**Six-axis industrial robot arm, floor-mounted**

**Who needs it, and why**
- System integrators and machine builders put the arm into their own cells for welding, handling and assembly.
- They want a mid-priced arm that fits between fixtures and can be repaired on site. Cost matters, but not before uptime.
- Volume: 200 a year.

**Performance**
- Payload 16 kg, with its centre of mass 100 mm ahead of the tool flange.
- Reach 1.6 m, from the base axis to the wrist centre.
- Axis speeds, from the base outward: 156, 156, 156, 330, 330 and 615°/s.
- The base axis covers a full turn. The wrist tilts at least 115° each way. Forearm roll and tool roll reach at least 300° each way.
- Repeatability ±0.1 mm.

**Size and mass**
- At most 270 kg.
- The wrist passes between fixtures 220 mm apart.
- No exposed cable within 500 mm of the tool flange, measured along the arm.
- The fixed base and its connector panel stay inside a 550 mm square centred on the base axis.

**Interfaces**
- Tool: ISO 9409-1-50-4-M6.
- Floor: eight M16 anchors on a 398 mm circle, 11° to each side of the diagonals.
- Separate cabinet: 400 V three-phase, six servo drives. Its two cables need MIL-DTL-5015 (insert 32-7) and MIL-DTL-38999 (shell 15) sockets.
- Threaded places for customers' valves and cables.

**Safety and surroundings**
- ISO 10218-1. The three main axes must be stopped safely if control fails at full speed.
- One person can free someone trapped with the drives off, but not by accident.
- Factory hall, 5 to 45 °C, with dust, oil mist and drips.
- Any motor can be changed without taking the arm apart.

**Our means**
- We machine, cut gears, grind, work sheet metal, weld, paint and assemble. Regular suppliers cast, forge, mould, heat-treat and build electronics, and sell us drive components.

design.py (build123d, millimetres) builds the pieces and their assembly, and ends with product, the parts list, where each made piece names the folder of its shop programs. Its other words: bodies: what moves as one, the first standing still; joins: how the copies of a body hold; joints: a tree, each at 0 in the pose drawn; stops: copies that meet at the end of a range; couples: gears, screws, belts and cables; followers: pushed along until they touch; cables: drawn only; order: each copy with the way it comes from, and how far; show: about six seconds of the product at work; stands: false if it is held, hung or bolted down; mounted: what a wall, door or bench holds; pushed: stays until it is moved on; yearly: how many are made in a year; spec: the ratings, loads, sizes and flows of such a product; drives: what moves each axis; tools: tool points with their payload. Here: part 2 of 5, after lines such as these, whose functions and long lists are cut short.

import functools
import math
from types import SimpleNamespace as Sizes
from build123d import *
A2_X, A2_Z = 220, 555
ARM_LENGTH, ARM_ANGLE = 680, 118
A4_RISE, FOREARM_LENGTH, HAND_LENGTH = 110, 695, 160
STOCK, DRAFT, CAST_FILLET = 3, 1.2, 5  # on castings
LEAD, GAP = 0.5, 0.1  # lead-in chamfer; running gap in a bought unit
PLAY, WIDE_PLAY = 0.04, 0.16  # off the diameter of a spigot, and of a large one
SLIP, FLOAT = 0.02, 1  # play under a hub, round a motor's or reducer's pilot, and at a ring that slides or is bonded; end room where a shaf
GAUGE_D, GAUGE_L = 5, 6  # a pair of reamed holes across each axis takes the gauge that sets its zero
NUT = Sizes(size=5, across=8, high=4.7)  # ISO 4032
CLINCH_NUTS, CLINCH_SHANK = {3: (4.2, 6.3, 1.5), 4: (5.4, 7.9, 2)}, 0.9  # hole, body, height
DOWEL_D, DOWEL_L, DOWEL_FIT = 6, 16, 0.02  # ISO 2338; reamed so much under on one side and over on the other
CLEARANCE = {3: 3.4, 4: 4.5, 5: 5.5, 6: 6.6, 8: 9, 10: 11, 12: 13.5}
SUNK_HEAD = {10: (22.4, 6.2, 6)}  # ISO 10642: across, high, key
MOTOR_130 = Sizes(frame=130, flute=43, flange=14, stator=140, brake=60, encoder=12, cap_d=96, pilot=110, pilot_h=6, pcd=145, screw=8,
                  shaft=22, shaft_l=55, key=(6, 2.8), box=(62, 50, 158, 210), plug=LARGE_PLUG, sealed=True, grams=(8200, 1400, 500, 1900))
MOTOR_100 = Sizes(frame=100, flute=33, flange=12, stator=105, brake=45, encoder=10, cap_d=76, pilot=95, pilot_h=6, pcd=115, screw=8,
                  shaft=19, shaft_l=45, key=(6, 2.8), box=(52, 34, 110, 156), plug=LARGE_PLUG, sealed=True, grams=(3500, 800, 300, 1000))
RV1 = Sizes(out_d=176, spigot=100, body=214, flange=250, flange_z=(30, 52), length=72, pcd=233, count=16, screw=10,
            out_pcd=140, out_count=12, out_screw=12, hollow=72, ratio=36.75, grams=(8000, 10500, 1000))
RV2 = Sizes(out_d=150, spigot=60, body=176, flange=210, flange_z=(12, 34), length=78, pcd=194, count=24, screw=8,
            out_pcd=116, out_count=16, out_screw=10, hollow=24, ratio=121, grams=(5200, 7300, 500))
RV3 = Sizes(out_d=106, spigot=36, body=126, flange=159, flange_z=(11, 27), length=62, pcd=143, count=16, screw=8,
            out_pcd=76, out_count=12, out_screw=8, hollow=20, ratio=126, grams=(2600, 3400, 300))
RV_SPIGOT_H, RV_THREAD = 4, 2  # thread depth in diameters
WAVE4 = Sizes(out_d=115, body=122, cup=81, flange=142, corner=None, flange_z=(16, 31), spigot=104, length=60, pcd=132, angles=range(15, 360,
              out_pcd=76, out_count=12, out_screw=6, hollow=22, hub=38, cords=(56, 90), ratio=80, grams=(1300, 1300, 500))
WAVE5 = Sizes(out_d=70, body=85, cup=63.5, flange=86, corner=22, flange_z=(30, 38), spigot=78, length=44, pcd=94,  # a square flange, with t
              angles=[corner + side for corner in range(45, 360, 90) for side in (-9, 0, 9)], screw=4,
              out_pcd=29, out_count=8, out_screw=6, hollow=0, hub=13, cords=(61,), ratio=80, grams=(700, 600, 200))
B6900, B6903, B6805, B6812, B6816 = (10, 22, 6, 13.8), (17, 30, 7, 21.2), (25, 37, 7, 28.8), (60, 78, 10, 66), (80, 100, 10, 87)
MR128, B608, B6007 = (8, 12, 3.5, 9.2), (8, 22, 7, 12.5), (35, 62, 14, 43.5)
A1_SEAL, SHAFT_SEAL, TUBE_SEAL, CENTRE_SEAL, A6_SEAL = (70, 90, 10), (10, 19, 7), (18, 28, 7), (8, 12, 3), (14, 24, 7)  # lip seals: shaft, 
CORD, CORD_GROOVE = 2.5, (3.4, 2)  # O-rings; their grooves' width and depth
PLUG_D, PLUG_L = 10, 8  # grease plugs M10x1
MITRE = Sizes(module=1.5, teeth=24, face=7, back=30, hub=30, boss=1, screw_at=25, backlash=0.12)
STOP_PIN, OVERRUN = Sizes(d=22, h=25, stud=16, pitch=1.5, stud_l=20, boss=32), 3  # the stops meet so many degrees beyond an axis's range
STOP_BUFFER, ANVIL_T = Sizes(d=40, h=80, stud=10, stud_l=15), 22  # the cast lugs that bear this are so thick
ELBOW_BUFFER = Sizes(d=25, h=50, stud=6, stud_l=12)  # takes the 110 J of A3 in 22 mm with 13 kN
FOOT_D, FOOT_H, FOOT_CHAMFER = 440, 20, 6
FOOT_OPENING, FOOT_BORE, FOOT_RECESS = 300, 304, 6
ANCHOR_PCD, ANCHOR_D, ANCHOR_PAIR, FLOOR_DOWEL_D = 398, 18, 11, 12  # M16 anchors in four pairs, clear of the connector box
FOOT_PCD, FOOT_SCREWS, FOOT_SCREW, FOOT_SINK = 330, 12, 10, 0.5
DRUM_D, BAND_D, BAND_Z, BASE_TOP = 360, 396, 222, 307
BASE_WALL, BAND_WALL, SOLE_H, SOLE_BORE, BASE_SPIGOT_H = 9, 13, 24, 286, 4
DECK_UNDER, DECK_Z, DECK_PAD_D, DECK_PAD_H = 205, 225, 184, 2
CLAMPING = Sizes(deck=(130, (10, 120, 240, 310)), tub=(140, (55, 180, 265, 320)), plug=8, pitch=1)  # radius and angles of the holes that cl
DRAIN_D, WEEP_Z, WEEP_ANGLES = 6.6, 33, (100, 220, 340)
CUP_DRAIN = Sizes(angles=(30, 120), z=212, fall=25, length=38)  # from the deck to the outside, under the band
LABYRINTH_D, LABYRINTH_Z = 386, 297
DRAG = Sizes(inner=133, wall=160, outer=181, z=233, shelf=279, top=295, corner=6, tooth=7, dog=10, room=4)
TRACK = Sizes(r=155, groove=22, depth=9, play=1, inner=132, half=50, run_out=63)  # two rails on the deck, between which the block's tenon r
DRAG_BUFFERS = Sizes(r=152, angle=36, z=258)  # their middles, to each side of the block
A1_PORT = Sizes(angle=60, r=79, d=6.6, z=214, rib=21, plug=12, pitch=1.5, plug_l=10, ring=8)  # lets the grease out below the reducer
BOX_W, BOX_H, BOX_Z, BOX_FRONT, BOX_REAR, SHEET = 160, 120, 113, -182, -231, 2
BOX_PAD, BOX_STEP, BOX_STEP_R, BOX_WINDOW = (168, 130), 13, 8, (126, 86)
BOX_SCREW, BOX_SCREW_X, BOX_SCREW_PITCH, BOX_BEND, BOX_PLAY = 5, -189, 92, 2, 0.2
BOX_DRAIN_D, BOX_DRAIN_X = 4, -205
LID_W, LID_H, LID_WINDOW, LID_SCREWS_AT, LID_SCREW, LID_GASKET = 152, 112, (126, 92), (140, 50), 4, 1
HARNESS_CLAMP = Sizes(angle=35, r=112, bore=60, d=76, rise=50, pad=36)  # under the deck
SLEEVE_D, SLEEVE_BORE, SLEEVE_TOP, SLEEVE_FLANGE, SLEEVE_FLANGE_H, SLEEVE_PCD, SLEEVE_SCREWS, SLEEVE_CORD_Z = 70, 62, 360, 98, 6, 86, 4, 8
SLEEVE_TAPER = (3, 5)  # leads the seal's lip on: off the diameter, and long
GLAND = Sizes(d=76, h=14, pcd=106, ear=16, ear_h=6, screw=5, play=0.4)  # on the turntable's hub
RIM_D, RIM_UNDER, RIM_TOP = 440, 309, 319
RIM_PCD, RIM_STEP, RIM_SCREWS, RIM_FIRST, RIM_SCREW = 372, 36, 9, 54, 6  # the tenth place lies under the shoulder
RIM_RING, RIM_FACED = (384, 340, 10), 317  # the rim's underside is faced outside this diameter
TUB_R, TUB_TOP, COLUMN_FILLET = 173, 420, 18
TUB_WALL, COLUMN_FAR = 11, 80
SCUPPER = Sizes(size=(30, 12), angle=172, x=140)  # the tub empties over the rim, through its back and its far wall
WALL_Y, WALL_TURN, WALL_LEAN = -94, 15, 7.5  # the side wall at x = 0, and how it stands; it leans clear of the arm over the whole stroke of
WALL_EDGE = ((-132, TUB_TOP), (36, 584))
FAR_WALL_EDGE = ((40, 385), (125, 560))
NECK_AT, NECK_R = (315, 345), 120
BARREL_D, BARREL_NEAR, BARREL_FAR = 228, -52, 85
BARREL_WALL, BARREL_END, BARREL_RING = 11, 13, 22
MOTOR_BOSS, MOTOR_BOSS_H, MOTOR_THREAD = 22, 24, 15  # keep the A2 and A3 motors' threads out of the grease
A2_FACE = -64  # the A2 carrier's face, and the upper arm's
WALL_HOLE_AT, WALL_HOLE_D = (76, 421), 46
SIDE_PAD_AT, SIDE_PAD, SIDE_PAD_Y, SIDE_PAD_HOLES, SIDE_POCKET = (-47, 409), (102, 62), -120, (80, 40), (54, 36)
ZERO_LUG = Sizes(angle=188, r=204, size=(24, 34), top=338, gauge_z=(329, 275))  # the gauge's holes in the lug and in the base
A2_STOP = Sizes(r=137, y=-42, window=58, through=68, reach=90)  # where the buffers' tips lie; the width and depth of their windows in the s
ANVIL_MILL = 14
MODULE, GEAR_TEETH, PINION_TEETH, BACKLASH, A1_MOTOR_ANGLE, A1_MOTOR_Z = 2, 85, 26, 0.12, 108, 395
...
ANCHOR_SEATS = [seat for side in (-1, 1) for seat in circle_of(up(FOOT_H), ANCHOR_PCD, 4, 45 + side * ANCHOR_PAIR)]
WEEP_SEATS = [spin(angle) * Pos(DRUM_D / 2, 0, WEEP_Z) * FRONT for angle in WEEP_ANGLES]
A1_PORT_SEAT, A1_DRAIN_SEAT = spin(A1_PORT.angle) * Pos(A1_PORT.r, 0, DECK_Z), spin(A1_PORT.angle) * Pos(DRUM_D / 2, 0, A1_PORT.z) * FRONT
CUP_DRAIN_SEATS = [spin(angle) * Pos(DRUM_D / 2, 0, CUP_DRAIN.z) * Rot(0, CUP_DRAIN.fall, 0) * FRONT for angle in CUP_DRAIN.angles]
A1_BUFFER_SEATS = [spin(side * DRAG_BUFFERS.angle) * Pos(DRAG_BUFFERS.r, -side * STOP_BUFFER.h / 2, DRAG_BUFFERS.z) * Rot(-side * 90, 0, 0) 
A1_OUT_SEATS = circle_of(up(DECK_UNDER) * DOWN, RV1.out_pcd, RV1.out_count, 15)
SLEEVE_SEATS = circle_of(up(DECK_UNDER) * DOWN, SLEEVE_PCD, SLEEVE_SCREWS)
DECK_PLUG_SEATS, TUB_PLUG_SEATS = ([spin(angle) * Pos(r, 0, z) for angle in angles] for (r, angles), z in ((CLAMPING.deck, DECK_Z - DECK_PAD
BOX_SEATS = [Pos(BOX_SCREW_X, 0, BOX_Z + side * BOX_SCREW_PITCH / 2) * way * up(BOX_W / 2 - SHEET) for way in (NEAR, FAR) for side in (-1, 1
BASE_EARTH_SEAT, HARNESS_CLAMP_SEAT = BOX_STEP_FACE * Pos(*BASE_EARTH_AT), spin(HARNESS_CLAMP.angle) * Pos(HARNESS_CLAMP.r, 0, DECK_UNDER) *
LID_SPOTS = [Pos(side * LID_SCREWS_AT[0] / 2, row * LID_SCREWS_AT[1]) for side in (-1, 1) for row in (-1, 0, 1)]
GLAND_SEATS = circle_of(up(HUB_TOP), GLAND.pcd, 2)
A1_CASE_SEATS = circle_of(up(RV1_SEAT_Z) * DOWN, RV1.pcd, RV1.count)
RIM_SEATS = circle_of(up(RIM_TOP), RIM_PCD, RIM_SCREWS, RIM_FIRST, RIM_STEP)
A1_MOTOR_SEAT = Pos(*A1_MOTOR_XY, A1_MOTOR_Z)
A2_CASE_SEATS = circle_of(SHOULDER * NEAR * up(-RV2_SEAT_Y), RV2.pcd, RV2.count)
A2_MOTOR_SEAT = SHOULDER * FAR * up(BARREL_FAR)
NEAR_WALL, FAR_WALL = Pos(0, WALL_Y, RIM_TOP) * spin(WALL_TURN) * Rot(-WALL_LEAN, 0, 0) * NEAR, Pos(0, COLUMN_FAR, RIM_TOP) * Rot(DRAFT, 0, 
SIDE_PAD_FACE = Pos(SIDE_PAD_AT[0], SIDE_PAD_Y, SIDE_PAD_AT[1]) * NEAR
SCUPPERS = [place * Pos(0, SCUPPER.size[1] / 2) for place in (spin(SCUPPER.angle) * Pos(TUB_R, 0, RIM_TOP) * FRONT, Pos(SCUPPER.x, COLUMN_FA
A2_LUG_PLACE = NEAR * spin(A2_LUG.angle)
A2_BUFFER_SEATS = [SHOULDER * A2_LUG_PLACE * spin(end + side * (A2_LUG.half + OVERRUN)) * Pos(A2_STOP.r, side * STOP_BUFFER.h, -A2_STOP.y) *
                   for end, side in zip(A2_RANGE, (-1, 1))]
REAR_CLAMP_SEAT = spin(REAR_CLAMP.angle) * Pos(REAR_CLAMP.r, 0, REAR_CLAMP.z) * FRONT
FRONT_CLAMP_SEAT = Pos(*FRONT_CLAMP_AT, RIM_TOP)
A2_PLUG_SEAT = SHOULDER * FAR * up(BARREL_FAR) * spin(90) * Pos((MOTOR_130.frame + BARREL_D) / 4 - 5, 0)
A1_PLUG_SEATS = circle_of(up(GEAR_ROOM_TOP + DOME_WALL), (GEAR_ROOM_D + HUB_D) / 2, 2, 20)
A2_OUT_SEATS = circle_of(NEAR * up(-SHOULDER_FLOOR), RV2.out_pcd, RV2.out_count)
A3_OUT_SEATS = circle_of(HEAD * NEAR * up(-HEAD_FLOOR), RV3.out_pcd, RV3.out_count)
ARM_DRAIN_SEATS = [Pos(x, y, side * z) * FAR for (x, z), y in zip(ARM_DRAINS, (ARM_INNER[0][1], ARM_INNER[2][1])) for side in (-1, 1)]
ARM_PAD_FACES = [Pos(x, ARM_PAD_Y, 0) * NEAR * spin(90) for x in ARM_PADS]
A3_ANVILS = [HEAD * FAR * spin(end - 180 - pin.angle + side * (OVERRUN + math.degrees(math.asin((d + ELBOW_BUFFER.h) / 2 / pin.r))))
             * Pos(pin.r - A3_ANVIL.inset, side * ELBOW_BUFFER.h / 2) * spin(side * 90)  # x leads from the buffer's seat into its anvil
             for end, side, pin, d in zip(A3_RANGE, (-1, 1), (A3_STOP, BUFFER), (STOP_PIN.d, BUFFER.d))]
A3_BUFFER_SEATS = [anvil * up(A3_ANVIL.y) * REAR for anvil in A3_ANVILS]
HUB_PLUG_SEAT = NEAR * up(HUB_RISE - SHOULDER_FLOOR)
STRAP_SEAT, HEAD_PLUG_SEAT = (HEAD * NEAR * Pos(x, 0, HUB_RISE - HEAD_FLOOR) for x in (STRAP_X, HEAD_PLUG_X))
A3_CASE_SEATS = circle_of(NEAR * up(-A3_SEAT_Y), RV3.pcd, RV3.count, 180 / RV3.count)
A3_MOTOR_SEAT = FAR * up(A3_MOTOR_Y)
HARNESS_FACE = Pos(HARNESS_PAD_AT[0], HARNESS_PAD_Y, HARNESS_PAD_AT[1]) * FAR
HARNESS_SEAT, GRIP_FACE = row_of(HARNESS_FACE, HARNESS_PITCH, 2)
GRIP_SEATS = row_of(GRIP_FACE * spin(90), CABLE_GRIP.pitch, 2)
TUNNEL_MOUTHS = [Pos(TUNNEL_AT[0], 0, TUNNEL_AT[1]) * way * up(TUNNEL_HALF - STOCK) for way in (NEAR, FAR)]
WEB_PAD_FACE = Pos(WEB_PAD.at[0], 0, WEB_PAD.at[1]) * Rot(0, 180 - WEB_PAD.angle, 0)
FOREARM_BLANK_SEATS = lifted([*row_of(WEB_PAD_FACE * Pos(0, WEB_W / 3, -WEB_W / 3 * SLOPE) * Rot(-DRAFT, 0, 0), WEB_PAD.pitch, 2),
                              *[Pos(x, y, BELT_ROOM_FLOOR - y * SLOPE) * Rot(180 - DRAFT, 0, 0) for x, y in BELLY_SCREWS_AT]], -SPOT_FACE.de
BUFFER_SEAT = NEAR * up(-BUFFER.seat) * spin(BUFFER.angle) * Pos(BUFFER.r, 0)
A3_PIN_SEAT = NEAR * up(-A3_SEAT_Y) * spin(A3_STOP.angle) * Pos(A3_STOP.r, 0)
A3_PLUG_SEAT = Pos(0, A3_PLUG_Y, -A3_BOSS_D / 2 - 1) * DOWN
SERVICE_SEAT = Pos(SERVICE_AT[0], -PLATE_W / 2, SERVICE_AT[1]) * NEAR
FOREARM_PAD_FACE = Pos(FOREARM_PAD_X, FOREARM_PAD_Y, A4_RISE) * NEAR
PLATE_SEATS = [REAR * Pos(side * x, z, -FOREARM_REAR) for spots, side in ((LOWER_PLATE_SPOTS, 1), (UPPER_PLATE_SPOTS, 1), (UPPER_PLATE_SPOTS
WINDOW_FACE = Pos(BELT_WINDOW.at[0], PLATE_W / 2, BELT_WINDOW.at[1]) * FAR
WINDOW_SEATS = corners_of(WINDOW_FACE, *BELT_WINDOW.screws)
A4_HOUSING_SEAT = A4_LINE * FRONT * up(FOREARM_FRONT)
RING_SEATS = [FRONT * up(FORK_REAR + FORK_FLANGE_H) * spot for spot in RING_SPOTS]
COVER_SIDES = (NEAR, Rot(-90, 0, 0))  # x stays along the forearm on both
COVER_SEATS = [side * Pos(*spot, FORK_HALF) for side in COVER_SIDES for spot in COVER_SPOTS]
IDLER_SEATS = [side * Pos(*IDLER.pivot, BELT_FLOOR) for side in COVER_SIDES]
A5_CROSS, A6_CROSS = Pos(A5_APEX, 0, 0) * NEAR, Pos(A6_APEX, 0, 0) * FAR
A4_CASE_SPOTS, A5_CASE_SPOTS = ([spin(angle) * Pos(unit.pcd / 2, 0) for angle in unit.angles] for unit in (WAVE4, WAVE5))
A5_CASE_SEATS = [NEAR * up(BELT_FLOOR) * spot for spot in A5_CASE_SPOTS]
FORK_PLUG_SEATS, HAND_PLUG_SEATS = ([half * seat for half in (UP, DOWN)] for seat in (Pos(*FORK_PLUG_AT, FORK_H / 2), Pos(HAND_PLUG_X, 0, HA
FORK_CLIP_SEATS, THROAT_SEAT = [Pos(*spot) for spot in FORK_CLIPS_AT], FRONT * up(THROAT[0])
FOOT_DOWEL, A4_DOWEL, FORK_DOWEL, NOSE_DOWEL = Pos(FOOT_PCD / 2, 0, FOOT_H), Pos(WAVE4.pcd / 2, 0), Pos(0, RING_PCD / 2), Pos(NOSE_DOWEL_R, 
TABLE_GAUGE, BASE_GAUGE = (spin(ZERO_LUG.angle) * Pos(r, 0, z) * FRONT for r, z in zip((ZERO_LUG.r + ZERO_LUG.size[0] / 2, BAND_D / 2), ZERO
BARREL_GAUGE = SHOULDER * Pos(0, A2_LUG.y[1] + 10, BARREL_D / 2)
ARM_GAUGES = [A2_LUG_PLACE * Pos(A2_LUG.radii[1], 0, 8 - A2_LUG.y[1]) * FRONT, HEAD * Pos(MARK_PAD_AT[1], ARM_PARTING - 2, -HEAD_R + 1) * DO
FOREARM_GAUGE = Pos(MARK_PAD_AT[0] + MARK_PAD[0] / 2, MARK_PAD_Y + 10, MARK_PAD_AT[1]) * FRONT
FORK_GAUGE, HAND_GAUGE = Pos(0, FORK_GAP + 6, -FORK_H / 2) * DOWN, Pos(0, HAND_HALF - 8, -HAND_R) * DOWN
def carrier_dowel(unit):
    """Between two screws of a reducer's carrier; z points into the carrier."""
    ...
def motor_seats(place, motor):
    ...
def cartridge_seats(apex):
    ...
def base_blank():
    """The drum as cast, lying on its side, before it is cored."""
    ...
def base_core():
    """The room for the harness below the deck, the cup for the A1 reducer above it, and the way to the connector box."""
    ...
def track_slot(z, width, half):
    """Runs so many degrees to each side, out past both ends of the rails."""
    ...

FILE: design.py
def make_base():
    with BuildPart() as base:
        add(base_blank())
        add(base_core(), mode=CUT)
        # Sole and spigot for the foot
        revolve(half_section((0, 0), (BAND_D, 0), (BAND_D, FOOT_H), (FOOT_BORE - WIDE_PLAY, FOOT_H), (FOOT_BORE - WIDE_PLAY, FOOT_H - BASE_SPIGOT_H + 1),
                             (FOOT_BORE - WIDE_PLAY - 2, FOOT_H - BASE_SPIGOT_H), (0, FOOT_H - BASE_SPIGOT_H), lead=0), Axis.Z, mode=CUT)
        tapped(FOOT_SEATS, FOOT_SCREW, 18)
        dowel_hole(FOOT_DOWEL * DOWN, False)
        holes(WEEP_SEATS, DRAIN_D, (DRUM_D - SOLE_BORE) / 2 + 1)
        # Top, with the recess in which the rim ring runs
        disc(UP, RIM_D, BASE_TOP, RIM_TOP, CUT)
        bore(up(BASE_TOP), LABYRINTH_D, BASE_TOP - LABYRINTH_Z)
        gauge_hole(BASE_GAUGE)
        # The drag block's track, and the cup's drains
        extrude(track_slot(DRAG.z, TRACK_W, TRACK.run_out), 2 * STOCK + 1, dir=(0, 0, 1), mode=CUT)
        extrude(track_slot(DRAG.z - TRACK.depth, TRACK.groove, TRACK.half + 1), TRACK.depth, dir=(0, 0, 1), mode=CUT)
        holes(CUP_DRAIN_SEATS, DRAIN_D, CUP_DRAIN.length, STOCK)
        # Deck for the A1 carrier, the cable sleeve and the harness clamp
        disc(UP, DECK_PAD_D + 28, DECK_Z, DECK_Z + 10, CUT)
        disc(UP, DECK_PAD_D + 28, DECK_UNDER - 10, DECK_UNDER, CUT)
        bore(up(DECK_Z), RV1.spigot, RV_SPIGOT_H + LEAD)
        bore(up(DECK_UNDER) * DOWN, SLEEVE_D, DECK_Z - DECK_UNDER)
        holes(A1_OUT_SEATS, CLEARANCE[RV1.out_screw], DECK_Z - DECK_UNDER)
        dowel_hole(up(DECK_Z) * spin(15) * carrier_dowel(RV1), True)
        tapped(SLEEVE_SEATS, 5, 10)
        pad(HARNESS_CLAMP_SEAT, (HARNESS_CLAMP.pad + 4, HARNESS_CLAMP.pad + 4), 6, 0, 2 * STOCK, CUT, 0)
        tapped([HARNESS_CLAMP_SEAT], CLAMP_SCREW, CLAMP_THREAD)
        holes(DECK_PLUG_SEATS, CLAMPING.plug, DECK_Z - DECK_UNDER, 1)
        # Grease drain, from the carrier's port out through a rib of the deck
        holes([A1_PORT_SEAT], A1_PORT.d, DECK_Z - A1_PORT.z)
        tapped([A1_DRAIN_SEAT], A1_PORT.plug, A1_PORT.plug_l + 2, A1_PORT.pitch, DRUM_D / 2 - A1_PORT.r - 1)
        # Step over which the connector box slips
        with BuildSketch(Plane(up(BOX_Z) * REAR * up(-BOX_FRONT))):
            Rectangle(BOX_W + 40, BOX_H + 40)
            RectangleRounded(BOX_W - 2 * (SHEET + BOX_PLAY), BOX_H - 2 * (SHEET + BOX_PLAY), BOX_STEP_R, mode=CUT)
        extrude(amount=2 * BOX_STEP, mode=CUT)
        pad(up(BOX_Z) * REAR, (BOX_W, BOX_H), 2, BOX_STEP - BOX_FRONT, 2 * BOX_STEP - BOX_FRONT, CUT, 0)
        tapped(BOX_SEATS, BOX_SCREW, 11)
        tapped([BASE_EARTH_SEAT], NUT.size, 11)
    return base.part


# ================================================================ turntable
def column(inset):
    """The wedge that rises from the rim to the shoulder: a round back, a slanting side wall and a hollow throat."""
    foot, high = RIM_TOP - 4, A2_Z + BARREL_D / 2 - RIM_TOP + 20
    with BuildPart() as wedge:
        boss(UP, 2 * (TUB_R - inset - high * SLOPE), foot, foot + high)
        with Locations(up(foot)):
            Box(NECK_AT[0] - NECK_R / 3 - inset, TUB_R, high, align=(Align.MIN, Align.CENTER, Align.MIN))
        for wall in (NEAR_WALL, FAR_WALL):
            split(bisect_by=Plane(wall * up(-inset)), keep=Keep.BOTTOM)
        disc(Pos(NECK_AT[0], 0, NECK_AT[1]) * NEAR, 2 * (NECK_R + inset), -TUB_R, TUB_R, CUT)
        throat = [e for e in wedge.edges() if e.geom_type == GeomType.ELLIPSE and e.center().X > A2_X / 2]
        back = [e for e in wedge.edges() if e.center().X < -TUB_R / 2 and e.bounding_box().size.Z > high / 2]
        fillet(throat + back, COLUMN_FILLET - inset)
    return wedge.part


def barrel_core():
    """The room of the A2 reducer."""
    room, way, pilot = BARREL_D - 2 * BARREL_WALL, RV2.body - 2 * STOCK, MOTOR_130.pilot - 2 * STOCK
    with BuildPart() as core:
        with Locations(SHOULDER * FAR):
            add(Solid.revolve(cast_section((0, BARREL_NEAR - 30), (way, BARREL_NEAR - 30), (way, RV2_SEAT_Y + BARREL_RING), (room, RV2_SEAT_Y + BARREL_RING + 8), (room, BARREL_FAR - BARREL_END),
                                           (pilot, BARREL_FAR - BARREL_END), (pilot, BARREL_FAR + 30), (0, BARREL_FAR + 30)), 360, Axis.Z))
        holes(motor_seats(A2_MOTOR_SEAT, MOTOR_130), MOTOR_BOSS, MOTOR_BOSS_H)
    return core.part


def gear_room():
    """The room of the A1 reducer and its gears."""
    way, hub = RV1.body - 2 * STOCK, HUB_BORE - 2 * STOCK
    with BuildPart() as room:
        revolve(cast_section((0, RV1_SEAT_Z - 30), (way, RV1_SEAT_Z - 30), (way, RV1_TOP + 6), (GEAR_ROOM_D, RV1_TOP + 7), (GEAR_ROOM_D, GEAR_ROOM_TOP),
                             (hub, GEAR_ROOM_TOP), (hub, HUB_TOP + 20), (0, HUB_TOP + 20), radius=3), Axis.Z)
    return room.part

@functools.cache
def turntable_blank():
    """The turntable as cast."""
    skyline = side_view((A2_X + 90, A2_Z + 40), (A2_X + 90, RIM_UNDER), (-RIM_D / 2, RIM_UNDER), (-RIM_D / 2, TUB_TOP), *WALL_EDGE, (A2_X, WALL_EDGE[-1][1]))
    (low_x, low_z), high_point = FAR_WALL_EDGE
    with BuildPart() as walls:
        add(column(0))
        pad(SIDE_PAD_FACE, SIDE_PAD, 6, -46, STOCK, draft=0)
        add(column(TUB_WALL), mode=CUT)
        across(skyline, -TUB_R, TUB_R, Mode.INTERSECT)
        across(side_view((-RIM_D / 2, low_z), (low_x, low_z), high_point, (2 * A2_X, high_point[1]), (2 * A2_X, 2 * A2_Z), (-RIM_D / 2, 2 * A2_Z)), COLUMN_FAR / 3, TUB_R, CUT)
        disc(UP, RIM_D - 10, RIM_UNDER + 2, RIM_TOP)
        fillet(walls.faces().filter_by(Plane.XY).filter_by_position(Axis.Z, RIM_TOP - 1, RIM_TOP + 1).edges().filter_by(lambda e: e.length < RIM_D * 2), CAST_FILLET)
    with BuildPart() as blank:
        add(walls.part)
        # Windows in which the A2 buffers lie
        for seat in A2_BUFFER_SEATS:
            pad(seat, (A2_STOP.window, A2_STOP.through), 6, STOCK, 2 * STOP_BUFFER.h, CUT, 0)
        # Pads for a bracket and for the rear conduit clamp
        pad(SIDE_PAD_FACE * Pos(0, (SIDE_POCKET[1] - SIDE_PAD[1]) / 2 - 6), (SIDE_POCKET[0], SIDE_POCKET[1] + 12), 6, STOCK + 1, -8, CUT, 0)
        pad(REAR_CLAMP_SEAT, (26, 26), 6, -22, 0, draft=0)
        # Rim, gear dome, hub, motor tower, and the dog that takes the drag block along
        revolve(cast_section((0, RV1_SEAT_Z - STOCK), (RV1_RING_D, RV1_SEAT_Z - STOCK), (RV1_RING_D + 4, RIM_UNDER), (RIM_FACED + 5, RIM_UNDER), (RIM_FACED + 21, RIM_UNDER - STOCK),
                             (RIM_D - 0.6, RIM_UNDER - STOCK), (RIM_D, RIM_TOP), (GEAR_ROOM_D + 2 * DOME_WALL + 24, RIM_TOP), (GEAR_ROOM_D + DOME_WALL + 4, GEAR_ROOM_TOP + DOME_WALL),
                             (HUB_D + 2, GEAR_ROOM_TOP + DOME_WALL), (HUB_D, HUB_TOP), (0, HUB_TOP), radius=2), Axis.Z)
        pad(Pos(*A1_MOTOR_XY), (TOWER, TOWER), TOWER_R, RIM_TOP - 2, A1_MOTOR_Z + STOCK)
        boss(Pos(*A1_MOTOR_XY) * DOWN, B6007[1] + 2 * DOME_WALL, -RIM_TOP + 2, DOME_WALL - RIM_UNDER)
        arc_lug(DOWN, (RV1.pcd / 2, DRAG.wall - DRAG.room - 1), DRAG.dog, -RIM_UNDER - 1, -DRAG.shelf - DRAG.room)
        pad(spin(ZERO_LUG.angle) * Pos(ZERO_LUG.r, 0), ZERO_LUG.size, 6, RIM_TOP - 2, ZERO_LUG.top)
        # Shoulder barrel, and the anvils that carry its buffers
        for seat in A2_BUFFER_SEATS:
            pad(seat * Pos((A2_STOP.window / 2 - A2_STOP.reach) / 2, 0), (A2_STOP.window / 2 + A2_STOP.reach, STOP_BUFFER.d), 6, -ANVIL_T, STOCK, draft=0)
        disc(SHOULDER * NEAR, BARREL_D + 2, STOCK - BARREL_NEAR, -A2_FACE, CUT)
        disc(SHOULDER * FAR, BARREL_D, BARREL_NEAR - STOCK, BARREL_FAR + STOCK)
        # Rooms and windows
        add([barrel_core(), gear_room()], mode=CUT)
        boss(Pos(*A1_MOTOR_XY) * DOWN, TOWER_BORE - 2, -A1_MOTOR_Z - 2 * STOCK, -TOWER_FLOOR, CUT)
        disc(Pos(WALL_HOLE_AT[0], 0, WALL_HOLE_AT[1]) * NEAR * Pos(0, 0, 55) * Rot(0, WALL_TURN, 0), WALL_HOLE_D, -20, 30, CUT)
        for place in SCUPPERS:
            pad(place, SCUPPER.size, 4, -TUB_WALL - 2 * CAST_FILLET, 2 * CAST_FILLET, CUT, 0)
    return blank.part


def anvil_cut(seat, buffer):
    """The way of the mill that faces a buffer's seat with its side."""
    with BuildSketch(Plane(seat * up(ANVIL_MILL / 2) * NEAR)) as way:
        SlotCenterToCenter(buffer.d + 2, ANVIL_MILL)
    return way.sketch


def make_turntable():
    with BuildPart() as table:
        add(turntable_blank())
        # Underside: the A1 case, the centre gear's bearing and the seal
        disc(UP, RV1_RING_D + 20, RV1_SEAT_Z - 10, RV1_SEAT_Z, CUT)
        revolve(half_section((RIM_FACED, RIM_UNDER), (RIM_D + 20, RIM_UNDER), (RIM_D + 20, RIM_UNDER - 10), (RIM_FACED, RIM_UNDER - 10), lead=0), Axis.Z, mode=CUT)
        bore(up(RV1_SEAT_Z) * DOWN, RV1.body, RV1_TOP + 1 - RV1_SEAT_Z)
        bore(up(GEAR_ROOM_TOP) * DOWN, B6816[1] + SLIP, A1_BEARING_Z + B6816[2] - GEAR_ROOM_TOP)
        bore(up(A1_BEARING_Z + B6816[2]) * DOWN, A1_SEAL[1], 2 + A1_SEAL[2])
        disc(UP, HUB_BORE, A1_SEAL_Z, HUB_TOP + 1, CUT)
        tapped(A1_CASE_SEATS, RV1.screw, 16)
        holes(RIM_SEATS, CLEARANCE[RIM_SCREW], RIM_TOP - RIM_UNDER)
        holes(TUB_PLUG_SEATS, CLAMPING.plug, RIM_TOP - RIM_UNDER + 2, 1)
        gauge_hole(TABLE_GAUGE)
        # A1 motor, the pinion's bearing and the harness gland
        pad(A1_MOTOR_SEAT, (TOWER + 4, TOWER + 4), TOWER_R, 0, 2 * STOCK, CUT, 0)
        bore(A1_MOTOR_SEAT, MOTOR_130.pilot, MOTOR_130.pilot_h + 2)
        bore(Pos(*A1_MOTOR_XY, TOWER_FLOOR), PINION_ROOM, TOWER_FLOOR - GEAR_Z + 4)
        tapped(GLAND_SEATS, GLAND.screw, 11)
        tapped(motor_seats(A1_MOTOR_SEAT, MOTOR_130), MOTOR_130.screw, MOTOR_THREAD)
        holes(A1_PLUG_SEATS, PLUG_D, DOME_WALL + 1)
        # Shoulder: the A2 case on one side, its motor on the other
        disc(SHOULDER * NEAR, BARREL_D + 2, -BARREL_NEAR, 2 * STOCK - BARREL_NEAR, CUT)
        bore(SHOULDER * NEAR * up(-BARREL_NEAR), RV2.flange + 2, RV2_SEAT_Y - BARREL_NEAR)
        bore(SHOULDER * NEAR * up(-RV2_SEAT_Y), RV2.body, BARREL_RING + 6)
        tapped(A2_CASE_SEATS, RV2.screw, 15)
        for seat in A2_BUFFER_SEATS:
            extrude(anvil_cut(seat, STOP_BUFFER), STOP_BUFFER.d / 2 + 1, both=True, mode=CUT)
        tapped(A2_BUFFER_SEATS, STOP_BUFFER.stud, STOP_BUFFER.stud_l + 1)
        gauge_hole(BARREL_GAUGE)
        disc(A2_MOTOR_SEAT, BARREL_D + 2, 0, 2 * STOCK, CUT)
        bore(A2_MOTOR_SEAT, MOTOR_130.pilot, BARREL_END + 1)
        tapped(motor_seats(A2_MOTOR_SEAT, MOTOR_130), MOTOR_130.screw, MOTOR_THREAD)
        holes([A2_PLUG_SEAT], PLUG_D, BARREL_END + 1)
        # Bracket pad and conduit clamps
        pad(SIDE_PAD_FACE, (SIDE_PAD[0] + 4, SIDE_PAD[1] + 4), 6, 0, 2 * STOCK, CUT, 0)
        tapped(corners_of(SIDE_PAD_FACE, *SIDE_PAD_HOLES), 10, 16)
        tapped([REAR_CLAMP_SEAT], CLAMP_SCREW, CLAMP_THREAD)
        holes([FRONT_CLAMP_SEAT], CLAMP_SCREW, RIM_TOP - RIM_UNDER)
    return table.part


# ================================================================ upper arm
def arm_outline(y, inset):
    """The arm seen from the side: two round ends and a hollow waist."""
    low, high = (SHOULDER_R - inset, 20), (HEAD_R - inset, 5)  # radius, and the angle at which the flank leaves it
    start = Vector(low[0], 0).rotate(Axis.Z, 90 - low[1])
    end = Vector(ARM_LENGTH, 0) + Vector(high[0], 0).rotate(Axis.Z, 90 + high[1])
    with BuildSketch(Plane.XZ.offset(-y)) as outline:
        with BuildLine():
            Spline(start, *[(x, half - inset) for x, half in ARM_WIDTHS], end, tangents=(Vector(1, 0).rotate(Axis.Z, -low[1]), Vector(1, 0).rotate(Axis.Z, high[1])))
            mirror(about=Plane.XZ)
            ThreePointArc(start, (-low[0], 0), (start.X, -start.Y))
            ThreePointArc(end, (ARM_LENGTH + high[0], 0), (end.X, -end.Y))
        make_face()
    return outline.sketch.face()


def arm_depth(inset, floors):
    """The arm seen from the front: a bowed outer face, and an inner one that swells toward the shoulder."""
    outer = [(x, y + inset) for x, y in ARM_OUTER if not inset or x <= ARM_LENGTH]
    low, middle, high = [(x, y) for (x, _), y in zip(ARM_INNER, (floors[0], ARM_INNER[1][1] - inset, floors[1]))]
    with BuildSketch(Plane.XY.offset(-2 * SHOULDER_R)) as profile:
        with BuildLine():
            Spline(*outer)
            Polyline(outer[0], (outer[0][0], low[1]), low)
            Spline(low, middle, high, tangents=((1, 0), (1, 0)))
            Polyline(high, (outer[-1][0], high[1]), outer[-1])
        make_face()
    return profile.sketch


def opening(place, radius, tip, distance):
    """A teardrop that points along the place's x."""
    lean = math.degrees(math.asin((radius - tip) / distance))
    a, b = Vector(radius, 0).rotate(Axis.Z, 90 - lean), Vector(distance, 0) + Vector(tip, 0).rotate(Axis.Z, 90 - lean)
    with BuildSketch(Plane(place)) as drop:
        with BuildLine():
            ThreePointArc(a, (-radius, 0), (a.X, -a.Y))
            ThreePointArc(b, (distance + tip, 0), (b.X, -b.Y))
            Line(a, b)
            Line((a.X, -a.Y), (b.X, -b.Y))
        make_face()
    return drop.sketch


def arm_lug(back):
    """Runs round the shoulder's barrel, from y = back to its end."""
    arc_lug(A2_LUG_PLACE * DOWN, A2_LUG.radii, A2_LUG.half, back, A2_LUG.y[1])


def anvil_section(anvil, y, x0, x1):
    """Through an A3 anvil or its gusset, whose faces fall away from the parting."""
    grow = 2 * SLOPE * (A3_ANVIL.end - ARM_PARTING - abs(y - ARM_PARTING))
    with BuildSketch(Plane(anvil * Pos((x0 + x1 - grow / 2) / 2, 0, y))) as section:
        RectangleRounded(x1 - x0 + grow / 2, A3_ANVIL.width + grow, STOCK)
    return section.sketch.face()


@functools.cache
def upper_arm_blank():
    """The arm as cast, before it is cored."""
    with BuildPart() as blank:
        for y in (ARM_OUTER[4][1] - 10, A2_FACE + 10):
            loft([arm_outline(ARM_PARTING, 0), arm_outline(y, abs(y - ARM_PARTING) * SLOPE)], ruled=True)
        extrude(arm_depth(0, (ARM_INNER[0][1], ARM_INNER[2][1])), 4 * SHOULDER_R, dir=(0, 0, 1), mode=Mode.INTERSECT)
        fillet(blank.faces().sort_by(lambda f: f.normal_at().Y)[0].edges(), ARM_EDGE_R)
        fillet([e for e in blank.edges() if e.center().Y > ARM_PARTING + 1 and abs(e.tangent_at(0.5).Y) < 0.5 and not (e.geom_type == GeomType.LINE and abs(e.center().Z) < 1)], ARM_INNER_EDGE_R)
        boss(FAR, RV2.out_d + 4, SHOULDER_FLOOR + 4, A2_FACE + STOCK)
        boss(HEAD * FAR, RV3.out_d + 4, ARM_PARTING + 1, A3_FACE + STOCK)
        for face in ARM_PAD_FACES:
            pad(face, ARM_PAD, ARM_PAD[1] / 2 - 1, -18, STOCK, draft=8)
        for anvil, root, tip in zip(A3_ANVILS, A3_ANVIL.roots, A3_ANVIL.tips):
            loft([anvil_section(anvil, ARM_PARTING, -STOCK, root), anvil_section(anvil, A3_ANVIL.end, -STOCK, tip)], ruled=True)
        rear, root, start = A3_ANVILS[1], A3_ANVIL.roots[1], -ANVIL_GUSSET.reach
        loft([anvil_section(rear, ARM_PARTING, start, root), anvil_section(rear, ARM_PARTING - ANVIL_GUSSET.depth, start, start + root)], ruled=True)
        arm_lug(A2_LUG.y[0])
        with Locations((ARM_NUB.at[0], ARM_PARTING, ARM_NUB.at[1] + ARM_NUB.d / 2)):
            Sphere(ARM_NUB.d / 2)
    return blank.part


@functools.cache
def upper_arm_core():
    """The way for the conduit, from one opening to the other."""
    floors = (SHOULDER_FLOOR + 1, HEAD_FLOOR + 1)
    with BuildPart() as core:
        extrude(arm_outline(A2_FACE, ARM_WALL + 1), 160, dir=(0, -1, 0))
        extrude(arm_depth(ARM_WALL, floors), 4 * SHOULDER_R, dir=(0, 0, 1), mode=Mode.INTERSECT)
        fillet([e for e in core.edges() if abs(e.tangent_at(0.5).Y) < 0.5 and e.bounding_box().size.X > 20], ARM_INNER_EDGE_R)
        extrude(opening(NEAR * up(-floors[0]), *LOWER_OPENING), 125)
        extrude(opening(HEAD * NEAR * up(-floors[1]) * spin(180), *UPPER_OPENING), 85)
        for place, floor, ring, hub in ((NEAR, SHOULDER_FLOOR, A2_RING, SHOULDER_HUB), (HEAD * NEAR, HEAD_FLOOR, A3_RING, HEAD_HUB)):
            boss(place, ring[0] + 2, -floor - 4, -floor + STOCK, CUT, 20)
            boss(place, hub + 2 * STOCK, -floor, -floor + HUB_RISE + STOCK, CUT)
    return core.part


def make_upper_arm():
    with BuildPart() as arm:
        add(upper_arm_blank())
        add(upper_arm_core(), mode=CUT)
        for place, face, floor, unit, ring, hub, seats in ((UP, A2_FACE, SHOULDER_FLOOR, RV2, A2_RING, SHOULDER_HUB, A2_OUT_SEATS), (HEAD, A3_FACE, HEAD_FLOOR, RV3, A3_RING, HEAD_HUB, A3_OUT_SEATS)):
            # The carrier's face and spigot
            disc(place * FAR, unit.out_d + 20, face, face + 2 * STOCK, CUT)
            bore(place * FAR * up(face), unit.spigot, RV_SPIGOT_H + LEAD)
            dowel_hole(place * FAR * up(face) * carrier_dowel(unit), True)
            # The seat of the screw ring round the hub
            with Locations(place * NEAR * up(-floor)):
                add(Solid.revolve(half_section((0, HUB_RISE), (hub, HUB_RISE), (hub, 0), (ring[0] + 6, 0), (ring[0] + 6, 12), (0, 12), lead=0), 360, Axis.Z), mode=CUT)
            holes(seats, CLEARANCE[unit.out_screw], face - floor)
        holes(ARM_DRAIN_SEATS, DRAIN_D, A2_FACE - SHOULDER_FLOOR, 1)
        holes([HUB_PLUG_SEAT], PLUG_D, A2_FACE - SHOULDER_FLOOR + HUB_RISE)
        holes([HEAD_PLUG_SEAT], PLUG_D, A3_FACE - HEAD_FLOOR + HUB_RISE)
        tapped([STRAP_SEAT], CLAMP_SCREW, CLAMP_THREAD)
        for seat in A3_BUFFER_SEATS:
            extrude(anvil_cut(seat, ELBOW_BUFFER), ELBOW_BUFFER.d / 2 + LEAD, both=True, mode=CUT)
        holes(A3_BUFFER_SEATS, ELBOW_BUFFER.stud, max(A3_ANVIL.roots))
        for seat in ARM_GAUGES:
            gauge_hole(seat, GAUGE_L + 2)
        for face in ARM_PAD_FACES:
            pad(face, (ARM_PAD[0] + 10, ARM_PAD[1] + 10), 5, 0, 2 * STOCK, CUT, 0)
            tapped(row_of(face, ARM_PAD_PITCH, 3), 8, 10)
    return arm.part


# ================================================================ forearm
def forearm_section(x, half, z0, z1, above, below):
    """A rounded box section whose top and underside fall away from the parting."""
    fall = half * SLOPE
    face = Face(Wire.make_polygon([(x, 0, z1), (x, half, z1 - fall), (x, half, z0 + fall), (x, 0, z0), (x, -half, z0 + fall), (x, -half, z1 - fall)]))
    for radius, z in ((above, z1 - fall), (below, z0 + fall)):
        face = face.fillet_2d(min(radius, (z1 - z0) / 2 - 1), [v for v in face.vertices() if abs(v.Z - z) < 1e-6 and abs(abs(v.Y) - half) < 1e-6])
    return face


def web_outline(inset):
    edge = [(x - inset * 0.7, z + inset * 0.75) for x, z in WEB_EDGE]
    with BuildSketch(Plane.XZ) as outline:
        with BuildLine():
            Spline(*edge)
            Polyline(edge[-1], (edge[-1][0], A4_RISE - 40), (20, A4_RISE - 40), (20, edge[0][1]), edge[0])
        make_face()
    return outline.sketch.face()


def scoop(wall):
    """The hollow in the forearm's flank, or that with the wall behind it."""
    roof = [(x, z + 3 * wall) for x, z in SCOOP[:2] if wall]
    outline, inner = side_view(SCOOP[0], *roof, *SCOOP[1:]), -SCOOP_R / 2 - 4
    outline = outline.fillet_2d(SCOOP_BLEND, [v for v in outline.vertices() if v.Z < SCOOP[0][1] - 1])
    with BuildPart() as hollow:
        if wall:
            across(Face(outline.outer_wire().offset_2d(wall)), -PLATE_W, inner)
        else:
            extrude(Pos(0, inner, 0) * outline, SCOOP_R, dir=(0, -1, 0), taper=-2 * DRAFT)
        disc(A4_LINE * FRONT, 2 * (SCOOP_R - wall), 0, FOREARM_FRONT, CUT)
    return hollow.part


@functools.cache
def forearm_blank():
    """The forearm as cast, before it is cored."""
    with BuildPart() as web:
        for side in (-1, 1):
            loft([web_outline(0), Pos(0, side * WEB_W / 2, 0) * web_outline(1)], ruled=True)
            loft([Pos(0, side * WEB_CORE / 2, 0) * web_outline(WEB_RIM + 1), Pos(0, side * (WEB_W / 2 + 1), 0) * web_outline(WEB_RIM)], ruled=True, mode=CUT)
    with BuildPart() as blank:
        x, half, _, top, *radii = FOREARM_ROWS[0]
        loft([forearm_section(*row) for row in FOREARM_ROWS])
        extrude(forearm_section(x, half, BELT_ROOM_FLOOR, top, *radii), x - FOREARM_REAR + 2 * STOCK, dir=(-1, 0, 0))
        extrude(forearm_section(*FOREARM_ROWS[-1]), FOREARM_FRONT + 2 * STOCK - FOREARM_ROWS[-1][0], dir=(1, 0, 0))
        drafted_stock(NEAR, FOREARM_REAR, FOREARM_FRONT, 4 * top, half)
        add(scoop(0), mode=CUT)
        boss(FAR * DOWN, A3_RELIEF_D - 2, -PLATE_W, -A3_MOTOR_Y - STOCK, CUT)
        add(forearm_bosses(web.part))
    return blank.part


def buffer_lug(back):
    """Stands out from the A3 boss, between the buffer's seat and y = back."""
    lug = BUFFER_LUG
    pad(BUFFER_SEAT * Pos(-lug.width / 2, 0), (2 * lug.width, lug.width), lug.width / 2 - 1, BUFFER.seat - back, STOCK)
    extrude(opening(BUFFER_SEAT * Pos(-lug.reach, 0, -1), lug.root / 2, lug.width / 2 - 1, lug.reach), BUFFER.seat - back + 1, taper=-DRAFT)


def forearm_bosses(web):
    with BuildPart() as blank:
        add(web)
        boss(NEAR, A3_BOSS_D - 1, 0, STOCK - A3_SEAT_Y)
        far_end = A3_MOTOR_Y + STOCK - 0.5
        boss(FAR, A3_BOSS_D - 1 + 2 * SLOPE * (STOCK - A3_SEAT_Y - far_end), 0, far_end)
        buffer_lug(BUFFER.back)
        boss(A3_PIN_SEAT, STOP_PIN.boss, -A3_STOP.wall, STOCK)
        pad(HARNESS_FACE, HARNESS_PAD, 6, -9, STOCK, draft=4)
        for way in (NEAR, FAR):
            boss(Pos(TUNNEL_AT[0], 0, TUNNEL_AT[1]) * way, TUNNEL_BOSS, 0, TUNNEL_HALF)
            for face, (length, width), spread, high in [*[(Pos(x, 0, TOP_LUG_Z + STOCK), TOP_LUG, 9, 30) for x in TOP_LUGS], (Pos(TOP_PAD_X, 0, TOP_PAD_Z), TOP_PAD, 18, 12),
                                                        (WEB_PAD_FACE, (WEB_PAD.length, WEB_W), 6, 6)]:
                with BuildSketch(Plane(face * way)) as flank:
                    Polygon((-length / 2, 0), (-length / 2 - spread, -high), (length / 2 + spread, -high), (length / 2, 0), align=None)
                extrude(flank.sketch, width / 2, taper=DRAFT)
        pad(FOREARM_PAD_FACE, FOREARM_PAD, FOREARM_PAD[1] / 2 - 1, -12, STOCK, draft=6)
        pad(Pos(MARK_PAD_AT[0], 0, MARK_PAD_AT[1]) * NEAR, MARK_PAD, 2, WEB_CORE / 4, -MARK_PAD_Y)
    return blank.part

@functools.cache
def forearm_cores():
    """The belt room and the way for the three shafts, and the room of the A3 reducer."""
    x, half, _, top, *_ = FOREARM_ROWS[0]
    with BuildPart() as inside:
        loft([forearm_section(x, half - w, z0 + w, z1 - w, max(above - w, 6), max(below - w, 6))
              for (x, half, z0, z1, above, below), w in zip(FOREARM_ROWS, (REAR_WALL + 1, *[FOREARM_WALL] * 3, FOREARM_WALL + 3))], ruled=True)
        extrude(forearm_section(x + 1, half - REAR_WALL, BELT_ROOM_FLOOR + REAR_WALL, top - REAR_WALL, 6, 6), x - FOREARM_REAR + 50, dir=(-1, 0, 0))
        disc(A4_LINE * FRONT, A4_SPIGOT - 2 * STOCK, FOREARM_ROWS[-1][0] - 5, FOREARM_FRONT + 50)
        disc(NEAR, A3_BOSS_D + 1, -PLATE_W, PLATE_W, CUT)
        disc(Pos(TUNNEL_AT[0], 0, TUNNEL_AT[1]) * NEAR, TUNNEL_BOSS, -PLATE_W, PLATE_W, CUT)
        with Locations(Pos(FOREARM_REAR + REAR_BAR_T, 0, REAR_BAR[0])):
            Box(REAR_BAR_T + STOCK + 1, PLATE_W, REAR_BAR[1] - REAR_BAR[0], align=(Align.MAX, Align.CENTER, Align.MIN), mode=CUT)
        with Locations(Pos(BULKHEAD_X, 0, A4_RISE)):
            Box(BULKHEAD_T, WEB_W, PLATE_W, align=(Align.MIN, Align.CENTER, Align.CENTER), mode=CUT)
        disc(A4_LINE * FRONT, BULKHEAD_BOSS, BEARING_BOSS_X - STOCK, BULKHEAD_X + 1, CUT)
        add(scoop(FOREARM_WALL), mode=CUT)
    with BuildPart() as reducer:
        with Locations(FAR):
            way, pilot, ring = RV3.body - 2 * STOCK, MOTOR_100.pilot - 2 * STOCK, A3_SEAT_Y + A3_RING_H
            add(Solid.revolve(cast_section((0, A3_SEAT_Y - 40), (way, A3_SEAT_Y - 40), (way, ring), (A3_ROOM_D, ring + 8), (A3_ROOM_D, A3_ROOM_END), (pilot, A3_ROOM_END),
                                           (pilot, A3_MOTOR_Y + 40), (0, A3_MOTOR_Y + 40)), 360, Axis.Z))
        for seat in motor_seats(A3_MOTOR_SEAT, MOTOR_100):
            pad(seat * Pos(6, 0), (30, MOTOR_BOSS - 4), 8, -MOTOR_BOSS_H, 0, CUT, 0)
    return inside.part, reducer.part


def make_forearm():
    with BuildPart() as forearm:
        add(forearm_blank())
        add(forearm_cores(), mode=CUT)
        # Rear face for the motor plates, and the outer tube's bearing with its snap ring
        split(bisect_by=Plane.YZ.offset(FOREARM_REAR), keep=Keep.TOP)
        tapped(PLATE_SEATS, PLATE_SCREW, 14)
        disc(A4_LINE * FRONT, BULKHEAD_BOSS + 4, BEARING_BOSS_X - 2 * STOCK, BEARING_BOSS_X, CUT)
        bore(A4_LINE * REAR * up(-BEARING_BOSS_X), warm_seat(B6805), BEARING_SINK + B6805[2], LEAD)
        disc(A4_LINE * FRONT, SNAP_RING.groove, OUTER_BEARING_X - SNAP_RING.slot, OUTER_BEARING_X, CUT)
        disc(A4_LINE * FRONT, BULKHEAD_BORE, OUTER_BEARING_X, BULKHEAD_X + BULKHEAD_T + 1, CUT)
        # Front face for the A4 housing
        split(bisect_by=Plane.YZ.offset(FOREARM_FRONT), keep=Keep.BOTTOM)
        bore(A4_HOUSING_SEAT, A4_SPIGOT, A4_SPIGOT_H + 2)
        tapped([A4_HOUSING_SEAT * spot for spot in A4_CASE_SPOTS], WAVE4.screw, 13)
        dowel_hole(A4_HOUSING_SEAT * A4_DOWEL, True)
        # A3 case, buffer and stop pin on the arm's side, A3 motor on the other
        disc(NEAR, A3_BOSS_D + 10, -A3_SEAT_Y, 2 * STOCK - A3_SEAT_Y, CUT)
        bore(NEAR * up(-A3_SEAT_Y), RV3.body, A3_RING_H + 6)
        tapped(A3_CASE_SEATS, RV3.screw, 16)
        disc(BUFFER_SEAT, BUFFER_LUG.width + 1.5, 0, 2 * STOCK, CUT)
        holes([BUFFER_SEAT], BUFFER.stud, BUFFER.back - BUFFER.seat + 2)
        disc(A3_PIN_SEAT, STOP_PIN.boss + 2, 0, 2 * STOCK, CUT)
        holes([A3_PIN_SEAT], STOP_PIN.stud, A3_STOP.wall + 3)
        disc(A3_MOTOR_SEAT, A3_RELIEF_D - 8, 0, 2 * STOCK, CUT)
        bore(A3_MOTOR_SEAT, MOTOR_100.pilot, A3_MOTOR_Y - A3_ROOM_END + 1)
        tapped(motor_seats(A3_MOTOR_SEAT, MOTOR_100), MOTOR_100.screw, MOTOR_THREAD)
        holes([A3_PLUG_SEAT], PLUG_D, (A3_BOSS_D - A3_ROOM_D) / 2 + STOCK, 2)
        gauge_hole(FOREARM_GAUGE)
        # The window through which the belts are led on and their tension is tried
        pad(WINDOW_FACE, BELT_WINDOW.size, BELT_WINDOW.corner, -REAR_WALL - 1, 1, CUT, 0)
        holes(WINDOW_SEATS, BELT_WINDOW.screw, REAR_WALL + 2)
        # Conduit tunnel, service hole, and the pads for a user's gear
        disc(Pos(TUNNEL_AT[0], 0, TUNNEL_AT[1]) * NEAR, TUNNEL_D, -PLATE_W, PLATE_W, CUT)
        holes(TUNNEL_MOUTHS, GROMMET.flange + 2, 0, PLATE_W / 2 - TUNNEL_HALF + STOCK)
        pad(HARNESS_FACE, (HARNESS_PAD[0] + 6, HARNESS_PAD[1] + 6), 6, 0, 2 * STOCK, CUT, 0)
        holes(GRIP_SEATS, CABLE_GRIP.screw, 18)
        holes([HARNESS_SEAT], CLAMP_SCREW, 18)
        holes([SERVICE_SEAT], SERVICE_CAP.d, REAR_WALL + 2, 2)
        pad(FOREARM_PAD_FACE, (FOREARM_PAD[0] + 10, FOREARM_PAD[1] + 10), 5, 0, 2 * STOCK, CUT, 0)
        tapped(row_of(FOREARM_PAD_FACE, FOREARM_PAD_PITCH, 3), 5, 8)
        split(bisect_by=Plane.XY.offset(TOP_LUG_Z), keep=Keep.BOTTOM)
        tapped([seat for x in TOP_LUGS for seat in row_of(Pos(x, 0, TOP_LUG_Z) * spin(90), TOP_LUG_PITCH, 2)], 8, 14)
        holes(FOREARM_BLANK_SEATS, SPOT_FACE.d, 0, 2 * SPOT_FACE.depth)
        tapped(FOREARM_BLANK_SEATS, BLANK_SCREW, BLANK_SCREW_L + 1)
    return forearm.part


# ================================================================ wrist fork
@functools.cache
def fork_blank():
    """The fork as cast, before it is cored."""
    nose, shoulder = FORK_H / 2, FORK_REAR + FORK_FLANGE_H
    with BuildPart() as blank:
        disc(FRONT, FORK_FLANGE_D, FORK_REAR - 2 * STOCK, shoulder + 2 * STOCK)
        drafted_stock(UP, FORK_REAR, shoulder, 2 * FORK_FLANGE_D, FORK_FLANGE_D / 2)
        with BuildSketch(Plane.XZ) as cheek:
            Circle(nose)
            Polygon((0, -nose), (0, nose), (shoulder + LEAD, nose), (shoulder + LEAD - nose * SLOPE, 0), (shoulder + LEAD, -nose), align=None)
        across(cheek.sketch, -FORK_HALF - 2 * STOCK, FORK_HALF + 2 * STOCK)
        disc(FRONT, FORK_CROWN_D, shoulder, THROAT[0])
        drafted_stock(UP, 2 * FORK_REAR, nose, 2 * FORK_HALF, FORK_FLANGE_D / 2)
        for half in (UP, DOWN):
            with BuildSketch(Plane(half)) as gap:
                with Locations((THROAT[0], 0)):
                    RectangleRounded(4 * nose + 40, 2 * FORK_GAP, 10, align=(Align.MIN, Align.CENTER))
            extrude(gap.sketch, FORK_CROWN_D / 2 + 1, taper=-DRAFT, mode=CUT)
        for side in (1, -1):
            across(side_view((THROAT[0] + 6, side * (THROAT[1] - 6)), (THROAT_TOP - 6, side * (FORK_CROWN_D / 2 + 6)), (THROAT[0] + 6, side * (FORK_CROWN_D / 2 + 6))), 1 - FORK_GAP, FORK_GAP - 1, CUT)
        # Flutes that lead the driver to the screw ring
        holes([seat * up(THROAT[0] - shoulder) for seat in RING_SEATS[1::2]], FLUTE_D, THROAT[0] - shoulder - 2 * STOCK)
    return blank.part


@functools.cache
def fork_core():
    """The room for the two mitre pairs."""
    with BuildPart() as core:
        pad(FRONT, FORK_ROOM, FORK_ROOM_R, FORK_REAR + FORK_FLANGE_H + 8, FORK_ROOM_END - STOCK, draft=0)
        fillet(core.edges().filter_by(lambda e: e.bounding_box().size.X < 0.01), CAST_FILLET)
        disc(FRONT, FORK_WINDOW, FORK_REAR - 50, FORK_REAR + 30)
        for cross in (A5_CROSS, A6_CROSS):
            disc(cross, CARTRIDGE.d - 2 * STOCK, 0, FORK_HALF + 35)
    return core.part


def belt_room(place, inset=0.0):
    """The outline of the pocket under a side cover."""
    with BuildSketch(Plane(place)) as room:
        with Locations((BELT_POCKET_REAR + inset, 0)):
            RectangleRounded(BELT_POCKET_R - BELT_POCKET_REAR - inset - 10, BELT_POCKET - 2 * inset, BELT_POCKET_R - inset, align=(Align.MIN, Align.CENTER))
        RectangleRounded(WAVE5.flange + 1 - 2 * inset, WAVE5.flange + 1 - 2 * inset, WAVE5.corner + 0.5 - inset)
    return room.sketch


def make_fork():
    with BuildPart() as fork:
        add(fork_blank())
        add(fork_core(), mode=CUT)
        # Flange toward A4, and the centre shaft's bearing
        split(bisect_by=Plane.YZ.offset(FORK_REAR), keep=Keep.TOP)
        bore(REAR * up(-FORK_REAR), FORK_PILOT, FORK_PILOT_H + LEAD)
        holes(RING_SEATS, CLEARANCE[RING_SCREW], FORK_FLANGE_H)
        holes([FRONT * up(FORK_REAR + FORK_FLANGE_H) * FORK_DOWEL], DOWEL_D + DOWEL_FIT, FORK_FLANGE_H)
        disc(FRONT, MITRE.hub + 6, FORK_ROOM_END - 2 * STOCK, FORK_ROOM_END, CUT)
        bore(REAR * up(-FORK_ROOM_END), warm_seat(B608), B608[2], LEAD)
        disc(FRONT, B608[1] - 4, FORK_ROOM_END, FORK_ROOM_END + B608[2] + 1.5, CUT)
        holes([THROAT_SEAT], THROAT_PLUG.d, THROAT[0] - FORK_ROOM_END, 1)
        for half in (UP, DOWN):
            with Locations(half * Pos(FORK_REAR + FORK_FLANGE_H, 0, FORK_H / 2 - 3)):
                Box(NECK_W, 2 * FORK_FLANGE_D, FORK_H, align=(Align.MIN, Align.CENTER, Align.MIN), mode=CUT)
        holes(FORK_PLUG_SEATS, PLUG_D, FORK_H / 3)
        tapped(FORK_CLIP_SEATS, 5, 8)
        gauge_hole(FORK_GAUGE)
        # Belt pockets and the seats in their floors
        for side in COVER_SIDES:
            split(bisect_by=Plane(side * up(FORK_HALF)), keep=Keep.BOTTOM)
            extrude(belt_room(side * up(BELT_FLOOR)), FORK_HALF, mode=CUT)
        tapped(COVER_SEATS, COVER_SCREW, 11)
        wall = BELT_FLOOR - FORK_GAP + 2
        for cross in (A5_CROSS, A6_CROSS):
            bore(cross * up(BELT_FLOOR), CARTRIDGE.d, wall)
            holes(cartridge_seats(cross), CARTRIDGE.screw, wall + 4)
        bore(NEAR * up(BELT_FLOOR), WAVE5.body, wall, LEAD)
        holes(A5_CASE_SEATS, WAVE5.screw, wall)
        holes(IDLER_SEATS, IDLER.screw, wall)
        bore(FAR * up(BELT_FLOOR), B6812[1] + SLIP, wall, LEAD)
    return fork.part


# ================================================================ round the base
def make_foot():
    with BuildPart() as foot:
        revolve(half_section((FOOT_OPENING, 0, 0), (FOOT_D, 0, 0), (FOOT_D, FOOT_H, FOOT_CHAMFER), (FOOT_BORE, FOOT_H, 1), (FOOT_BORE, FOOT_H - FOOT_RECESS), (FOOT_OPENING, FOOT_H - FOOT_RECESS, 0)), Axis.Z)
        holes(ANCHOR_SEATS, ANCHOR_D, FOOT_H)
        holes(circle_of(up(FOOT_H), ANCHOR_PCD, 2, 90), FLOOR_DOWEL_D, FOOT_H)
        with Locations(*lifted(FOOT_SEATS, FOOT_H)):
            CounterSinkHole(CLEARANCE[FOOT_SCREW] / 2, SUNK_HEAD[FOOT_SCREW][0] / 2 + FOOT_SINK, FOOT_H + 1, 90)
        holes([FOOT_DOWEL], DOWEL_D - DOWEL_FIT, FOOT_H)
    return foot.part


def make_rim_ring():
    """Runs in the top of the base as a labyrinth."""
    outside, inside, thick = RIM_RING
    with BuildPart() as ring:
        with BuildSketch():
            Circle(outside / 2)
            Circle(inside / 2, mode=CUT)
        extrude(amount=thick)
        holes(circle_of(up(thick), RIM_PCD, RIM_SCREWS, RIM_FIRST, RIM_STEP), RIM_SCREW, thick)
    return ring.part


def drag_outline(inner, outer):
    """A stretch of ring whose ends are the seats of the A1 buffers."""
    with BuildSketch() as outline:
        Circle(outer)
        Circle(inner, mode=CUT)
        for seat in A1_BUFFER_SEATS:
            split(bisect_by=Plane(seat), keep=Keep.BOTTOM)
    return outline.sketch


def dog_ways():
    """The rooms on both sides of the drag block's tooth, through which the turntable's dog comes."""
    with BuildSketch() as ways:
        for side in (-1, 1):
            Polygon((0, 0), *[tuple(Vector(RIM_D, 0).rotate(Axis.Z, side * angle))[:2] for angle in (DRAG.tooth, DRAG_BUFFERS.angle - 5)][::side], align=None)
        Circle(DRAG.wall, mode=Mode.INTERSECT)
        Circle(DRAG.inner - DRAG.corner - 1, mode=CUT)
        fillet(ways.vertices(), DRAG.corner)
    return ways.sketch


def make_drag_block():
    """Lets A1 pass half a turn each way: the turntable's dog pushes it along its track until one of its buffers meets an anvil of the base.
    It lies 4 clear of all that turns over it, too little for its tenon to leave the track; in a crash the cup's wall backs it."""
    tenon = (TRACK.groove - TRACK.play) / 2
    with BuildPart() as block:
        extrude(up(DRAG.z) * drag_outline(DRAG.inner, DRAG.outer), DRAG.top - DRAG.z)
        extrude(up(DRAG.z) * drag_outline(TRACK.r - tenon, TRACK.r + tenon), TRACK.play - TRACK.depth)
        extrude(up(DRAG.shelf) * dog_ways(), DRAG.top - DRAG.shelf, mode=CUT)
        tapped(A1_BUFFER_SEATS, STOP_BUFFER.stud, STOP_BUFFER.stud_l + 1)
    return block.part


def cord_groove(d, z):
    """Corners for an O-ring's groove in a round of diameter d, going up."""
    width, depth = CORD_GROOVE
    return (d, z - width / 2, 0), (d - 2 * depth, z - width / 2), (d - 2 * depth, z + width / 2), (d, z + width / 2, 0)


def make_cable_sleeve():
    """Leads the harness through A1 and keeps the grease from it; hardened and ground under the seal."""
    top, d = SLEEVE_TOP - DECK_UNDER, SLEEVE_D - PLAY
    with BuildPart() as sleeve:
        revolve(half_section((SLEEVE_BORE, -SLEEVE_FLANGE_H, 1.5), (SLEEVE_FLANGE, -SLEEVE_FLANGE_H), (SLEEVE_FLANGE, 0), (d, 0),
                             *cord_groove(d, SLEEVE_CORD_Z), (d, top - SLEEVE_TAPER[1]), (SLEEVE_D - SLEEVE_TAPER[0], top), (SLEEVE_BORE, top, 1.5)), Axis.Z)
        holes(circle_of(UP, SLEEVE_PCD, SLEEVE_SCREWS), CLEARANCE[5], SLEEVE_FLANGE_H)
    return sleeve.part


def make_connector_box():
    """A folded tray; z = 0 is the outside of its floor, and its sides go down. The sealant that shuts its corners and its seam on the base isn't drawn."""
    depth, bend = BOX_FRONT - BOX_REAR - 0.5, BOX_BEND + SHEET
    with BuildPart() as box:
        with Locations(up(-SHEET)):
            Box(BOX_W - 2 * bend, BOX_H - 2 * bend, SHEET, align=ON_BASE)
        for turn, span, length in ((0, BOX_W, BOX_H), (90, BOX_H, BOX_W), (180, BOX_W, BOX_H), (270, BOX_H, BOX_W)):
            with BuildSketch(Plane(spin(turn) * Pos(span / 2 - bend, length / 2 - bend, -bend) * NEAR)):
                Circle(bend)
                Circle(BOX_BEND, mode=CUT)
                Rectangle(bend, bend, align=Align.MIN, mode=Mode.INTERSECT)
            extrude(amount=length - 2 * bend)
            with Locations(spin(turn) * Pos(span / 2 - SHEET / 2, 0, -depth)):
                Box(SHEET, length - 2 * (SHEET + BOX_PLAY), depth - bend, align=ON_BASE)
        pad(UP, LID_WINDOW, 6, -SHEET, 0, CUT, 0)
        holes(LID_SPOTS, CLINCH_NUTS[LID_SCREW][0], SHEET)
        holes([Pos(0, y * BOX_SCREW_PITCH / 2, BOX_REAR - BOX_SCREW_X) * way * up(BOX_W / 2) for way in (FRONT, REAR) for y in (-1, 1)], CLEARANCE[BOX_SCREW], SHEET)
        holes([up(BOX_REAR - BOX_DRAIN_X) * NEAR * up(BOX_H / 2)], BOX_DRAIN_D, SHEET)
    return box.part
